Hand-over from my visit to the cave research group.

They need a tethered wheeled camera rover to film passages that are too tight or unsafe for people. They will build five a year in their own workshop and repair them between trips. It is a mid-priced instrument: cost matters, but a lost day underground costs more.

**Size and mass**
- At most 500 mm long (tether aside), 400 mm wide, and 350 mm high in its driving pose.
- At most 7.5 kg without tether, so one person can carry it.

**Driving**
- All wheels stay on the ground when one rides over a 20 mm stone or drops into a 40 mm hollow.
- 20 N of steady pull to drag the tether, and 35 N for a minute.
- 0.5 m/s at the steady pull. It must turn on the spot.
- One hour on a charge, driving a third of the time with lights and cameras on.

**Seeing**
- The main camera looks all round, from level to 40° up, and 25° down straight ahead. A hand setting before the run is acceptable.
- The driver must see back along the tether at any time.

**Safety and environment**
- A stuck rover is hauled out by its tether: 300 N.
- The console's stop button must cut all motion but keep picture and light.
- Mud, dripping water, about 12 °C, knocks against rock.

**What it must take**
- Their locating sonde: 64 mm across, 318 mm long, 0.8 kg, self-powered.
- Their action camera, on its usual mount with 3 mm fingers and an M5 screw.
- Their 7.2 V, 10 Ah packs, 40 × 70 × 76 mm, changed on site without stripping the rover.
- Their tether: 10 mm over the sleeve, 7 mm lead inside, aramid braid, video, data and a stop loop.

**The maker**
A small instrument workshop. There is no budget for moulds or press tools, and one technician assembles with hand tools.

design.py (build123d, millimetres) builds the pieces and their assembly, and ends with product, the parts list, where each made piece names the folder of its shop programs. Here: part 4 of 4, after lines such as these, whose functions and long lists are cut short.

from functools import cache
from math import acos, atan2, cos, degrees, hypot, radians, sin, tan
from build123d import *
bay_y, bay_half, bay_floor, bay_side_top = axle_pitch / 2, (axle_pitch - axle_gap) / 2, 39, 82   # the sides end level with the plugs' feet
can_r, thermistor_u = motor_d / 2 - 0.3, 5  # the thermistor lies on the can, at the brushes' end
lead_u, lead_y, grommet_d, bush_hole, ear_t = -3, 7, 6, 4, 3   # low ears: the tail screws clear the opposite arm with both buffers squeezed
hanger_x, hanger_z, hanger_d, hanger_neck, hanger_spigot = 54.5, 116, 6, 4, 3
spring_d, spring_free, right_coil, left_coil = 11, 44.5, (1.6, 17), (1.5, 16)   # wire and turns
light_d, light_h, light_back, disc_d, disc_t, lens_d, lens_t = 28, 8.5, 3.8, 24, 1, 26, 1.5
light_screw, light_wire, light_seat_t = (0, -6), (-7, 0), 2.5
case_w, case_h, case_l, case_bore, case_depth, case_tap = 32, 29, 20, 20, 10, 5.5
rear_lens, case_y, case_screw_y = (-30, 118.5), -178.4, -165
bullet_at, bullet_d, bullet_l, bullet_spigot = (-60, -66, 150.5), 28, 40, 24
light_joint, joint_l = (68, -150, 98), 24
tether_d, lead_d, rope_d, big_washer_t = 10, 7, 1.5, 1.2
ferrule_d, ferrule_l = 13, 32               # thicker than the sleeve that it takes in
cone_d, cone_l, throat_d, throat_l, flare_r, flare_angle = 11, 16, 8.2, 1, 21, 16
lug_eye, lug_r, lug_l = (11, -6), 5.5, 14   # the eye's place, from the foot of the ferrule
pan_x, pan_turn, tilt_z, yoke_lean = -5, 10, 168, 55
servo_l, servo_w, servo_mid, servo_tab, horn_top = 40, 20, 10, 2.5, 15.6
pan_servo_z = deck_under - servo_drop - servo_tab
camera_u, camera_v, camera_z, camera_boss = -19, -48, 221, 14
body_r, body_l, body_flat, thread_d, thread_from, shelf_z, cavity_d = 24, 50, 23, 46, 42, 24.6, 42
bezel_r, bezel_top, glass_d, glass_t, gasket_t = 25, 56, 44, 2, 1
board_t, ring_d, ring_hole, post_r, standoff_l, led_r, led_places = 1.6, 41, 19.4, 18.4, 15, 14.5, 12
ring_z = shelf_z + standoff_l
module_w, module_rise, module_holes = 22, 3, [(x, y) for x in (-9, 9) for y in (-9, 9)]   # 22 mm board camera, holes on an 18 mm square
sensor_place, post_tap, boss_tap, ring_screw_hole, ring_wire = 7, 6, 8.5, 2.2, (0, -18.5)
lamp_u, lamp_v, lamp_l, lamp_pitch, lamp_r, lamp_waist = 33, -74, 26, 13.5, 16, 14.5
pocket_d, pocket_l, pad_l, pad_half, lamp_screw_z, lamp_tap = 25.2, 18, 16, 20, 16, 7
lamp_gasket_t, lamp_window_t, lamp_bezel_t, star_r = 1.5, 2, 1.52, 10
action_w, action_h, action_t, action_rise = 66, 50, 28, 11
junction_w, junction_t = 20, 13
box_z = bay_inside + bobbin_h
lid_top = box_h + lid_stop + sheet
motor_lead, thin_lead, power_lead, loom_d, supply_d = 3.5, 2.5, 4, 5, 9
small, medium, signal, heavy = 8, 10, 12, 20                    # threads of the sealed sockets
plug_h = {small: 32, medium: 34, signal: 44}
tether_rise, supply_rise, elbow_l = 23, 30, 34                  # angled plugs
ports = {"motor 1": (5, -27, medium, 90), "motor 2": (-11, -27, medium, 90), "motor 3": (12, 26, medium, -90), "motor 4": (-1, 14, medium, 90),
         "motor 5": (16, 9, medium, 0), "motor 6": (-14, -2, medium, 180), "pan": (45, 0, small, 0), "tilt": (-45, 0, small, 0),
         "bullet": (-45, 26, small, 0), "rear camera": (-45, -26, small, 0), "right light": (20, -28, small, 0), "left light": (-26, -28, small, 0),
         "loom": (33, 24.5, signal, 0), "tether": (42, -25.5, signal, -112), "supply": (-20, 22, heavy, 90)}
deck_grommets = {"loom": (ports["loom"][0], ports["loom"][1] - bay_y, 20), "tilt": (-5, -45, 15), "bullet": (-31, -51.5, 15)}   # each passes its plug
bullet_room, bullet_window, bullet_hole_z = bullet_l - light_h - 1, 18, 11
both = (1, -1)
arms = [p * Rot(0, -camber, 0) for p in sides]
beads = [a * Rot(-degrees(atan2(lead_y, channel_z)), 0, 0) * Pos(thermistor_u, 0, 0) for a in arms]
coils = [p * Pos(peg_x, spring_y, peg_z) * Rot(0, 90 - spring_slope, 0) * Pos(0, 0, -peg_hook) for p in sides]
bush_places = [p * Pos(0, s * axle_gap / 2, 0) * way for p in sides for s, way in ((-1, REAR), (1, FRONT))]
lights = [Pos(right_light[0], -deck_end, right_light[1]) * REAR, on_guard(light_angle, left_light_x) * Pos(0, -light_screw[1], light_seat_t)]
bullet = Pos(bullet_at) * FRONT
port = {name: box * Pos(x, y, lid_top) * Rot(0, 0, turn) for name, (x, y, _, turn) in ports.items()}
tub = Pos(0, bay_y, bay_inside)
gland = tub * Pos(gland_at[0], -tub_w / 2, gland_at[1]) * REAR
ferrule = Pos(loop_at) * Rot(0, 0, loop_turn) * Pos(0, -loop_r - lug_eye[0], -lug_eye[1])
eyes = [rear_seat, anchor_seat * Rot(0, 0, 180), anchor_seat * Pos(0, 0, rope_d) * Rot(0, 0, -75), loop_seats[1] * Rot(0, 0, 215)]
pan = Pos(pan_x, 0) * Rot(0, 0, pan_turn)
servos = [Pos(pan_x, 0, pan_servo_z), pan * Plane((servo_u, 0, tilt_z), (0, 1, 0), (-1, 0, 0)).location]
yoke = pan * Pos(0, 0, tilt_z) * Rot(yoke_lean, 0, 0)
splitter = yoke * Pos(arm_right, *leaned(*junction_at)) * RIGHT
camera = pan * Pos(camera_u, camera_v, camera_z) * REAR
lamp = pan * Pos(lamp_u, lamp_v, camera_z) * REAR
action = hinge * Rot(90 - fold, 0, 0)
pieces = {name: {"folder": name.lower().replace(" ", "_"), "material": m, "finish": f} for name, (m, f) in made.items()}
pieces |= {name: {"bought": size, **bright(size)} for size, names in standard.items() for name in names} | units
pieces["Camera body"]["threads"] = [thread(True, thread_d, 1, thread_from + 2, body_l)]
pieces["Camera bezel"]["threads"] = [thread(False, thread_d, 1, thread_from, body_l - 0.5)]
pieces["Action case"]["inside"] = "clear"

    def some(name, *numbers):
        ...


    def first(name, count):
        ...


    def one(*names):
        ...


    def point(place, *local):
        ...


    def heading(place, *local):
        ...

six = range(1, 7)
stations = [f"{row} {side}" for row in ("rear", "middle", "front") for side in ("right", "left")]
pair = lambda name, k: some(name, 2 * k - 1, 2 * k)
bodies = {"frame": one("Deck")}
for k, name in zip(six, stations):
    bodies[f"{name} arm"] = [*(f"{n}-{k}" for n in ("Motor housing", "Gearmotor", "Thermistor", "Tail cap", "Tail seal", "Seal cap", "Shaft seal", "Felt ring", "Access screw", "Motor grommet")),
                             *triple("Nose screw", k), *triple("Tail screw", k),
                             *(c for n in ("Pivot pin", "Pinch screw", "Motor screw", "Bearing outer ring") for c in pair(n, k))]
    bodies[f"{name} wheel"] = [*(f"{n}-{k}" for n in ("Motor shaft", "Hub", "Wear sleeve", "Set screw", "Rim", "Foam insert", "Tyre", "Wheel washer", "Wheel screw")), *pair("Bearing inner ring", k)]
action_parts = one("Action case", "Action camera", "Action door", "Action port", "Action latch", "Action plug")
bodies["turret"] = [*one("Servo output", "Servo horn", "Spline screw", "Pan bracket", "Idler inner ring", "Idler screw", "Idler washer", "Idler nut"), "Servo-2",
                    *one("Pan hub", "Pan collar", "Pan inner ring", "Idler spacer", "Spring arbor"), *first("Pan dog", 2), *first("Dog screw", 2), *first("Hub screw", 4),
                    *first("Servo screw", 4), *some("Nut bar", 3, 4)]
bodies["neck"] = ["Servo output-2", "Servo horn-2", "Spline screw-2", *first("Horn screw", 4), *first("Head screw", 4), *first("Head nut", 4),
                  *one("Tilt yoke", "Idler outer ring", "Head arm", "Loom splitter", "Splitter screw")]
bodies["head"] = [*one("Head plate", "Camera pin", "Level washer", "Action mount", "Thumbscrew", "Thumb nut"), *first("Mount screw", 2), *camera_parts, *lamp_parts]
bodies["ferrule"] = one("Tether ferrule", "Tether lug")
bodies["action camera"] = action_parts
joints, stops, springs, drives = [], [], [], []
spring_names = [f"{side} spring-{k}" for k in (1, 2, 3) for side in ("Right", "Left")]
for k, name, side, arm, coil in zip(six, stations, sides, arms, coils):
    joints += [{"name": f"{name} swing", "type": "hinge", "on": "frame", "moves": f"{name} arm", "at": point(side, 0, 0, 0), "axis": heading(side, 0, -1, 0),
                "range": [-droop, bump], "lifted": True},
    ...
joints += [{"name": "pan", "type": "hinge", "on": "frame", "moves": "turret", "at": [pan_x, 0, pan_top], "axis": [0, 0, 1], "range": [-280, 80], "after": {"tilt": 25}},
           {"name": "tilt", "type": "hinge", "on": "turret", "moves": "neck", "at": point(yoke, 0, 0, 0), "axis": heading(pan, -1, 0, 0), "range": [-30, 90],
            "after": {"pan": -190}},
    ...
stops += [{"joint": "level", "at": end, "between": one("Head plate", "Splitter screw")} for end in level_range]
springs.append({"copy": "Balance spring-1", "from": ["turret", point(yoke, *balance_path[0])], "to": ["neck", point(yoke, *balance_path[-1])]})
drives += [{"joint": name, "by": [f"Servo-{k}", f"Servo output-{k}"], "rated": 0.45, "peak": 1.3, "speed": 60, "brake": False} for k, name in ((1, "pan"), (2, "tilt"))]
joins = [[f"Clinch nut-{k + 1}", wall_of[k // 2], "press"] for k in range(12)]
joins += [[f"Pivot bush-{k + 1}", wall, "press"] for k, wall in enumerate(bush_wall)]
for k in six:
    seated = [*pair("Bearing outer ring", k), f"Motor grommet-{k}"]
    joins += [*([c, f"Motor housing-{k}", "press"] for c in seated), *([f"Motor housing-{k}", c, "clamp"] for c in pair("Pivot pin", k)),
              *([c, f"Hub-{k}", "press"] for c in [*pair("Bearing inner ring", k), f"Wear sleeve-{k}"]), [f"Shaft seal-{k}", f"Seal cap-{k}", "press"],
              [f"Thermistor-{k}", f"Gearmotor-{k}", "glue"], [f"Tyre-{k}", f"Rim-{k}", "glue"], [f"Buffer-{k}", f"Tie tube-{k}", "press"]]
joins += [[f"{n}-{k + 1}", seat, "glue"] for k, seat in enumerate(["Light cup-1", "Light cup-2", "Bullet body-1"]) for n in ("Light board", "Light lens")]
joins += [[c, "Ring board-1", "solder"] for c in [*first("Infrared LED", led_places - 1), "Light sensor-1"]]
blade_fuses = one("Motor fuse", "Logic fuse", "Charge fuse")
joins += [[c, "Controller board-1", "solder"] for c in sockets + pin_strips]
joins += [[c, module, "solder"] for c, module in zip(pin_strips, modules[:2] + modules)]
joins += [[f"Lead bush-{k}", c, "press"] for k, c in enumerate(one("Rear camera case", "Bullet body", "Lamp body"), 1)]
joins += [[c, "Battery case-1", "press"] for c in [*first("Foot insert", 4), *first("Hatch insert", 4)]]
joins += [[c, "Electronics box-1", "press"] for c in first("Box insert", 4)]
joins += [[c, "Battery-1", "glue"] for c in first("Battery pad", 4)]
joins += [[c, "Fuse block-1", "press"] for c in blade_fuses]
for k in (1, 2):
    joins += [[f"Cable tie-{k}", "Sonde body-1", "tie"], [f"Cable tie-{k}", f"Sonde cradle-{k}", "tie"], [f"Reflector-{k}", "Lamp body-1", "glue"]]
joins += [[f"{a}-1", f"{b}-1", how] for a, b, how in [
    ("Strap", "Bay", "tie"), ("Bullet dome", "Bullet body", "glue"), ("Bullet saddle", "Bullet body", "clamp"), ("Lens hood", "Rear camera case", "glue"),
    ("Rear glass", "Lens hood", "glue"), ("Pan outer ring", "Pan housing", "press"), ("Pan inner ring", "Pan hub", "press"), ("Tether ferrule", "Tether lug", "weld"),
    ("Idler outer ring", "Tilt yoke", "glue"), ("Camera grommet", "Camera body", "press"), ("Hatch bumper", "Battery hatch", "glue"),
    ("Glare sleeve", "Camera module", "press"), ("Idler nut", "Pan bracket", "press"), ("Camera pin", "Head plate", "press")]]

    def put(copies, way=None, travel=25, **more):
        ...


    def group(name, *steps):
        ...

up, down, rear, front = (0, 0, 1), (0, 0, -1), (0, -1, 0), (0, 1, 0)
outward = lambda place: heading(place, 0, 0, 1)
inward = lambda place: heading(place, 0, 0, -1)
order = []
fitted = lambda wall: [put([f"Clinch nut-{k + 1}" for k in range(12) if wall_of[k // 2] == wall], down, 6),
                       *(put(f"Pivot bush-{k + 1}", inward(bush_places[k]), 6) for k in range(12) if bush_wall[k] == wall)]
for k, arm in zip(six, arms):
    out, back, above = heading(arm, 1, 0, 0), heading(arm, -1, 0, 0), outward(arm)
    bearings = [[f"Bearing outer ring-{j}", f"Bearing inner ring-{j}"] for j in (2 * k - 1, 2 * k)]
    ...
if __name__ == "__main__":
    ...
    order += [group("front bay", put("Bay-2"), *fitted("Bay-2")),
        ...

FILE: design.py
              group("deck", put("Deck-1"), put(first("Servo spacer", 4), down, 5), put(["Servo-1", "Servo output-1"], down, 20), put(first("Nut bar", 2), down, 30),
                    put(first("Pan servo screw", 4), up, 20), put("Servo horn-1", up, 10), put("Spline screw-1", up, 10),
                    put(first("Pan dog", 2), up, 10), put(first("Dog screw", 2), up, 12), put("Pan base-1", up, 20),
                    put("@pan bearing", up, 12), put(first("Pan screw", 4), down, 20), put(["Deck grommet-1", *first("Lead grommet", 2)], up, 10),
                    put(first("Sonde cradle", 2), up, 10), put(first("Cradle screw", 4), down, 15),
                    put("@bullet lamp", up, 10), put(first("Saddle screw", 2), down, 20), put("@light 1", rear, 10), put("Right light screw-1", front, 10),
                    put("@rear camera", down, 30), put("Lip angle-1", up, 30), put(first("Case screw", 2), up, 15))]
    look, right, left, web = outward(camera), heading(pan, 1, 0, 0), heading(pan, -1, 0, 0), outward(yoke)
    order += [group("ring", put("Ring board-1"), put([*first("Infrared LED", led_places - 1), "Light sensor-1"], look, 10)),
              group("camera", put("Camera body-1"), put("Camera grommet-1", inward(camera), 10), put(first("Module spacer", 4), look, 35),
                    put("Camera module-1", look, 35), put(first("Module screw", 4), look, 35), put(first("Standoff", 4), look, 35),
                    put("@ring", look, 20), put(first("Ring screw", 4), look, 20), put("Glare sleeve-1", look, 20), put("Camera gasket-1", look, 10),
                    put("Camera glass-1", look, 10), put("Camera bezel-1", look, 20)),
              group("lamp", put("Lamp body-1"), put("Lead bush-3", inward(lamp), 10), put(first("Power LED", 2), look, 25), put(first("LED screw", 4), inward(lamp), 10),
                    put(first("Reflector", 2), look, 25), put(first("Lamp spacer", 2), look, 10), put("Lamp gasket-1", look, 10), put("Lamp window-1", look, 10), put("Lamp bezel-1", look, 10),
                    put(first("Bezel screw", 2), look, 15)),
              group("head", put("Head plate-1"), put("Camera pin-1", left, 8), put("Action mount-1", left, 10), put(first("Mount screw", 2), right, 15),
                    put("@lamp", right, 10), put(first("Lamp screw", 2), left, 12)),
              group("yoke", put("Tilt yoke-1"), put(one("Idler outer ring", "Idler inner ring"), right, 10), put("Head arm-1", web, 10),
                    put(first("Head screw", 4), web, 12), put(first("Head nut", 4), inward(yoke), 8), put("Loom splitter-1", right, 10), put("Splitter screw-1", left, 12),
                    put("@head", path=[heading(pan, -4, 0, 0), heading(yoke, 0, 0, 40)]), put("@camera", left, 30), put("Level washer-1", right, 10), put("Camera screw-1", right, 15)),
              group("pan bracket", put("Pan bracket-1"), put("Idler nut-1", left, 6)),
              put("Bay-1"), *fitted("Bay-1")]

    # Each spring is slid onto its hanger before the second wall shuts that in. It hangs aside while the arm goes in, and is then slipped over the peg
    off_groove = (spring_d - hanger_neck) / 2 - right_coil[0]

    def spacers(axle, way):
        spring = lambda k: put(spring_names[k - 1], path=[heading(coils[k - 1], 0, 0, off_groove), [55 * v for v in way]])
        return [step for k in (2 * axle - 1, 2 * axle) for step in (put(f"@tube {k}", way, 10), put(f"Spring hanger-{k}", way, 10), spring(k))]

    # The middle bolts go in first: the driver reaches them through the holes of the rear wall, which are still empty
    order += [*spacers(2, front), put("@front bay", front, 10), put(pair("Tie nut", 2), front, 10), put(pair("Tie bolt", 2), rear, 70),
              *spacers(1, rear), put("@end 1", rear, 10), put(pair("Tie nut", 1), front, 10), put(pair("Tie bolt", 1), rear, 70),
              *spacers(3, front), put("@end 2", front, 10), put(pair("Tie nut", 3), rear, 10), put(pair("Tie bolt", 3), front, 70),
              *(put(f"Pivot pin-{k + 1}", inward(p), 8) for k, p in enumerate(bush_places))]
    for k, arm in zip(six, arms):
        order += [put(f"@arm {k}", inward(arm), 75), put(pair("Pinch screw", k), heading(arm, 1, 0, 0), 20)]
    for k, guard, way in ((1, "@rear guard", rear), (2, "Front guard-1", front)):
        order += [put(f"Guard post-{k}", way, 10), put(guard, way, 45), put(f"Guard washer-{k}", way, 10), *[put("Rope eye-1", way, 10)] * (k == 1),
                  put(f"Guard nut-{k}", up, 30), put(f"Guard bolt-{k}", way, 50)]
    # The plugs of what the deck carries stand along the box's sides, where fingers and a spanner reach their rings over the bay's low wall
    order += [put("@electronics", up, 100), put(first("Mount nut", 4), down, 10), put("@supply", up, 100), put(first("Floor screw", 4), down, 10),
              put([*first("Motor plug", 6), "Supply plug-1", *some("Small plug", 5, 6)], up, 10),
              put("@deck", up, 45), put(first("Deck screw", 8), up, 12), put(first("Angle screw", 4), up, 16), put("Loom plug-1", up, 55),
              *(put(f"Small plug-{k}", path=[[0, 0, 15.5], [25 if k == 1 else -25, 0, 0]]) for k in range(1, 5)),
              *(put([f"Light plug-{k}", f"Light socket-{k}"], (s, 0, 0), 10) for k, s in zip((1, 2), both)),
              put("@battery", up, 100), put(blade_fuses, up, 30), put("Hatch seal-1", up, 10), put("@hatch", up, 25), put(first("Hatch screw", 4), up, 12),
              put("@tether end", rear, 14), put(first("Inner loop nut", 2), path=[[0, 5.5, 0], [0, 0, -13], [0, -20, 0]]),
              put("Tether plug-1", path=[[0, 0, 6.5], [3, 10, 0], [10, 6, 0], [2, 7, 0], [35, 0, 0]]),
              put("Strap-1", in_place="tied"), put("Buckle-1", up, 15), put("Pan collar-1", up, 10), put("@pan bracket", up, 10), put(first("Hub screw", 4), up, 40),
              put(["Servo-2", "Servo output-2"], left, 35), put(some("Nut bar", 3, 4), up, 30), put(first("Servo screw", 4), left, 15),
              put("Servo horn-2", left, 10), put("Idler washer-1", right, 5), put("Idler spacer-1", right, 5), put("@yoke", web, 40), put("Spline screw-2", left, 10),
              put(first("Horn screw", 4), left, 10), put("Balance spring-1", right, 10), put("Spring arbor-1", right, 16), put("Idler screw-1", right, 25),
              put(action_parts, heading(action, 0, 1, 0), 25), put("Thumbscrew-1", left, 25), put("Thumb nut-1", right, 10),
              put(one("Sonde body", "Sonde cap", "Sonde stud"), (0.8, 0, 0.6), 30), put(first("Cable tie", 2), in_place="tied")]
    for k, arm in zip(six, arms):
        out = heading(arm, 1, 0, 0)
        order += [put(f"@wheel {k}", out, 30), put(f"Wheel washer-{k}", out, 50), put(f"Wheel screw-{k}", out, 55)]

    # ------------------------------------------------------------ cables
    def lead(d, finish, *bends):
        """A cable through corners, each a point on the frame or (body, point), rounded to 3.2 diameters."""
        bends = [b if isinstance(b[0], str) else ("frame", b) for b in bends]
        spots = [Vector(*p) for _, p in bends]
        ways = [(b - a).normalized() for a, b in zip(spots, spots[1:])]
        through = [(bends[0][0], spots[0], ways[0])]
        for k in range(1, len(spots) - 1):
            reach = 3.2 * d * tan(acos(min(1, ways[k - 1].dot(ways[k]))) / 2)
            through += [(bends[k][0], spots[k] - ways[k - 1] * reach, ways[k - 1]), (bends[k][0], spots[k] + ways[k] * reach, ways[k])]
        through.append((bends[-1][0], spots[-1], ways[-1]))
        return {"d": d, "finish": finish, "through": [[body, [round(v, 2) for v in p], [round(v, 4) for v in w]] for body, p, w in through]}

    def curve(d, finish, *spots):
        """A cable that hangs freely through these points."""
        spots = [s if isinstance(s[0], str) else ("frame", s) for s in spots]
        way = lambda k: (Vector(*spots[min(k + 1, len(spots) - 1)][1]) - Vector(*spots[max(k - 1, 0)][1])).normalized()
        return {"d": d, "finish": finish, "through": [[s[0], list(s[1]), list(s[2]) if len(s) > 2 else [round(v, 4) for v in way(k)]] for k, s in enumerate(spots)]}

    # Leads cross the box at two levels, each a bend's radius above its plugs
    thin_z, motor_z = (box_z + lid_top + plug_h[size] + 3.3 * d for size, d in ((small, thin_lead), (medium, motor_lead)))

    def drop(name):
        """Down into a straight plug on the box's lid."""
        x, y, size, _ = ports[name]
        return (x, y - bay_y, thin_z if size == small else motor_z), point(port[name], 0, 0, plug_h[size])

    on_head, on_neck, on_turret = (lambda *p, body=body: (body, point(pan, *p)) for body in ("head", "neck", "turret"))
    on_splitter = lambda y, z, out=0: ("neck", point(splitter, -z, y, junction_t + out))   # from its middle, along the yoke's y and z
    in_tub = lambda d, finish, *bends: lead(d, finish, *(point(tub, *p) for p in bends))
    RED, DARK, STEEL = "#b02020 rubber", "black rubber", "stainless steel"
    tilt_hole, bullet_hole = deck_grommets["tilt"][:2], deck_grommets["bullet"][:2]
    joint_x, joint_y, joint_z = light_joint

    # Rails, all from the 7.2 V 10 Ah pack through its plug and the fuse block; currents are for a pack run down to 6.4 V:
    #   charging: 5 A fuse -> charging socket, whose third pole takes the pack's thermistor to the charger
    #   drives, 28 A at peak: 30 A fuse -> relay contact -> two 30 A poles of the supply plug -> controller, which feeds
    #     two 25 A bridges, limited to 6 V and 14 A a side -> a resettable 2.6 A fuse for each motor -> motor plug, with four cores for the encoder
    #     6 V, 0.7 A and 5 A at peak: 5 A fuse -> servo converter -> pan plug and tilt plug
    #   logic, 3.6 A: 7.5 A fuse -> 10 A main switch -> two 5 A poles of the supply plug -> controller, which feeds the relay coil and
    #     12 V, 1.7 A of 2 A, held down to 3 V on the pack: camera converter -> a resettable fuse for each lead that leaves the box:
    #       0.35 A each for rear camera, two rear lights, bullet lamp, and head camera with its LED ring; 0.75 A for the twin lamp
    #     5 V, 0.9 A of 2 A: step-down converter on the 12 V -> resettable fuses: 1.1 A for the action camera, 0.1 A for each side's three encoders
    #     5 V, 0.08 A of 0.7 A, inside the box alone: diode, reservoir and regulator on the 12 V -> processor, RS-485, inclinometer, thermistors' converter
    # A motor's thermistor takes the seventh core of its lead. From 45 C on a can that side's drive is cut back, and at 50 C it rests:
    # the nylon stays under its glass point, and 42 N of pull last five minutes from a cave's 12 C. The bridges report their current too.
    # The tether holds two video pairs behind baluns, RS-485 with its screen as ground, and a stop loop of 0.25 mm2, which leaves the coil 4.6 V at 100 m.
    # The console's stop button opens that loop, which lies in series with the relay coil: all eight drives lose their supply, and the processor sees it.
    # 0.5 s without commands drops the relay too. A side is switched off when one of its encoders stands still under power for 0.5 s.
    # All small plugs have 12 V, 6 V, return and signal on the same poles, so that one in the wrong socket does no harm.
    cables = []
    for k, name, arm in zip(six, stations, arms):
        s, y = 1 if k % 2 else -1, point(arm, 0, lead_y, 0)[1]
        under_servo = [(2.5, y, 94), (3.5, -19, 94), (5, -26, motor_z)] if s > 0 else [(-3, -12, 95), (0, -26, motor_z)]
        past_servo = [(42.5, -10, 124), (23, -30, motor_z), (22, -52, motor_z)] if s > 0 else [(-42.5, 20, 124), (-21, -28, motor_z)]
        way = [[(2 * s, y, motor_z)], under_servo, [(3 * s, y, 118), (42.5 * s, 140, 124), *past_servo]][(k - 1) // 2]
        cables += [lead(motor_lead, DARK, *((f"{name} arm", point(arm, lead_u, lead_y, h)) for h in (10.2, 28)), *way, *drop(f"motor {k}")),
                   lead(1, RED, *((f"{name} arm", point(beads[k - 1], x, 0, can_r + 0.7)) for x in (-2.5, -6.2)))]
    cables += [
        # In the battery case: feed, motor fuse, relay and return; logic fuse, switch and coil; charging
        in_tub(power_lead, RED, (5.5, -4, 83), (-12, -4, 83), (-12, -4, 41), (-12, 30, 41), (-12, 30, 56)),
        in_tub(power_lead, RED, (-17, 23, 56), (-17, 23, 24), (-17, 2, 24)),
        in_tub(power_lead, RED, (-22, -17, 33), (-22, -17, 69), (-22, -30, 69)),
        in_tub(power_lead, DARK, (5.5, -11, 83), (-9, -11, 83), (-17.8, -20, 70), (-17.8, -30, 70)),
        in_tub(2, RED, (-22.5, 26, 56), (-22.5, 26, 42), (-22.5, 3, 42), (-22.5, 3, 64.6)),
        in_tub(2, RED, (-22.5, -2, 64.3), (-22.5, -2, 36), (-29, -24, 36), (-29, -22, 62), (-22, -23, 74), (-21.5, -30, 73)),
        in_tub(2, DARK, (-17, -22, 33), (-18.5, -23, 67), (-18.5, -30, 67)),
        in_tub(2, RED, (-30.5, 26, 56), (-30.5, 26, 37), (-30.5, -3, 37), (-30.5, -3, 44.6)),
        in_tub(thin_lead, DARK, (5.5, 0.5, 83), (-16, 0.5, 83), (-16.5, -6, 52), (-25, -6, 52)),
        lead(supply_d, DARK, point(gland, 0, 0, -8), point(port["supply"], elbow_l, 0, supply_rise)),
        # Servo, rear camera and lights
        lead(thin_lead, DARK, point(servos[0], servo_mid + servo_l / 2, 0, -16), (40, 0, pan_servo_z - 16), (43, -25, 117), (45, -55, thin_z), *drop("pan")),
        lead(thin_lead, DARK, (rear_lens[0], case_y + case_depth, rear_lens[1]), (rear_lens[0], -148, rear_lens[1]), (-38, -125, thin_z), *drop("rear camera")),
        lead(thin_lead, RED, point(lights[0], *light_wire, light_back), point(lights[0], *light_wire, -13), (joint_x, -171, 122), (joint_x, -168, joint_z), light_joint),
        lead(thin_lead, RED, point(lights[1], *light_wire, light_back), point(lights[1], *light_wire, -13.5), (-40, -186, 99.5), (-40, -170, 99.5),
             (-joint_x, -160, joint_z), (-joint_x, joint_y, joint_z)),
        lead(thin_lead, RED, (joint_x, joint_y + joint_l, joint_z), (joint_x, -116, joint_z), (joint_x - 2, -116, thin_z), *drop("right light")),
        lead(thin_lead, RED, (-joint_x, joint_y + joint_l, joint_z), (-joint_x, -116, joint_z), (2 - joint_x, -116, motor_z), (-41, -115, motor_z), *drop("left light")),
        lead(thin_lead, DARK, point(bullet, *light_wire, bullet_l - light_h + light_back), point(bullet, *light_wire, bullet_hole_z),
             point(bullet, bullet_hole[0] - bullet_at[0], 0, bullet_hole_z), (*bullet_hole, thin_z + 1.5), point(port["bullet"], 0, 0, plug_h[small] + 6.7), drop("bullet")[1]),
        # Head
        curve(thin_lead, DARK, ("head", point(camera, 0, 0, shelf_z + module_rise - 4), inward(camera)), ("head", point(camera, 0, 0, -7), inward(camera)),
              (*on_head(camera_u + 11, -30, camera_z + 2), right), (*on_head(12, -30, 230), right),
              on_neck(27, -30, 229), on_neck(35, -38, 221), (*on_splitter(7, 3), left)),
        lead(thin_lead, DARK, ("head", point(lamp, 0, 0, lamp_l - pocket_l)), on_head(lamp_u, lamp_v + 7, camera_z), on_splitter(-7, 3, 13), on_splitter(-7, 3)),
        *(lead(1.2, finish, *(("head", point(lamp, x, s * (lamp_pitch - star_r), lamp_l - pocket_l + 1)) for s in both)) for x, finish in ((1.5, RED), (-1.5, DARK))),
        lead(1.2, RED, *(("head", point(camera, *p)) for p in ((*ring_wire, ring_z), (*ring_wire, shelf_z + module_rise + 0.8), (0, -module_w / 2, shelf_z + module_rise + 0.8)))),
        curve(3.5, DARK, ("action camera", point(action, action_w / 2 + 28, action_rise + action_h / 2, 0), right),
              ("action camera", point(action, action_w / 2 + 40, 31, -11), down), on_head(58, -30, 230), on_neck(45, -48, 214), (*on_splitter(0, 6), left)),
        # Loom and tilt lead pass on the right, so that they unwind as the head turns forward; the slack bow lasts for the whole turn
        curve(loom_d, DARK, (*on_splitter(2, -5), right), on_neck(42, -28, 200), on_turret(42, 2, 184), on_turret(33, 28, 163),
              (10, 58, 154), (3, 81, 144), (22, 98, 138), (41, 78, 138), (41, 30, 138), (37, 2, 141), (34, -16, 152), ("frame", (33, -34.5, 158), rear),
              ("frame", (*deck_grommets["loom"][:2], 142), down), ("frame", drop("loom")[1], down)),
        curve(thin_lead, DARK, (*on_turret(6, 30, tilt_z), heading(pan, 0, 1, 0)), on_turret(4, 48, 160), (-8, 68, 143), (6, 80, 137), (28, 76, 136), (34, 44, 138),
              (31, 0, 140), (20, -26, 140), (3, -38, 147), ("frame", (*tilt_hole, 138), down)),
        lead(thin_lead, DARK, (*tilt_hole, 138), (*tilt_hole, thin_z), (-9, -70, thin_z), *drop("tilt")),
        # Tether: the pale lead from the ferrule to its plug, and the sleeved arch
        lead(lead_d, "#d8d4cc rubber", ("ferrule", point(ferrule, 0, 0, cone_l + throat_l)), ("ferrule", point(ferrule, 0, 0, -21)), point(port["tether"], 78, 0, tether_rise + 5),
             point(port["tether"], elbow_l + 8, 0, tether_rise), point(port["tether"], elbow_l, 0, tether_rise)),
        curve(tether_d, "#2c282c rubber", *(("ferrule", point(ferrule, 0, 0, z), up) for z in (cone_l + throat_l, ferrule_l - 2)),
              (-3, -217, 188), (-23, -224, 212), (-46, -243, 237), (-78, -286, 236),
              (-111, -335, 211), (-120, -375, 163), (-112, -410, 112), (-84, -450, 56), (-52, -492, 16), ("frame", (-15, -560, 5.2), (0.4, -0.92, 0))),
        # A wire rope with swaged eyes ties the U-bolt to the guard as well
        *(curve(rope_d, STEEL, ("frame", point(a, 0, 8.6, rope_d / 2), heading(a, 0, 1, 0)), *bow, ("frame", point(b, 0, 8.6, rope_d / 2), heading(b, 0, -1, 0)))
          for a, bow, b in ((eyes[0], [], eyes[1]), (eyes[2], [(19, -193, 108)], eyes[3])))]

    product = {
        "name": "Tethered six-wheel cave inspection rover", "yearly": 5, "pieces": pieces, "bodies": bodies, "joins": joins, "joints": joints, "stops": stops,
        "springs": springs, "drives": drives, "cables": cables, "order": order,
        "rolls": {"along": [0, 1, 0], "wheels": [[f"{name} wheel", f"Tyre-{k}"] for k, name in zip(six, stations)]},
        "tools": [{"on": "Camera glass-1", "at": point(camera, 0, 0, bezel_top), "payload_kg": 0}],
        "show": [{"move": {"roll": 200, "pan": -190}, "seconds": 2}, {"light": True, "move": {"tilt": 60}, "seconds": 1}, {"move": {"tilt": -15}, "seconds": 1},
                 {"move": {"tilt": 0, "pan": -130}, "seconds": 1}, {"move": {"roll": 0, "pan": 0}, "seconds": 2}],
        # The tether's pull passes through the lug's eye, since the ferrule swings into line with it
        "spec": {"grams": 5700, "volts": 7.2, "loads": [{"on": "Tether ferrule-1", "newtons": 300, "way": [0, -1, 0], "at": point(ferrule, 0, *lug_eye)},
                                                        {"on": "Anchor nut-1", "newtons": 300, "way": [0, -1, 0]}]}}
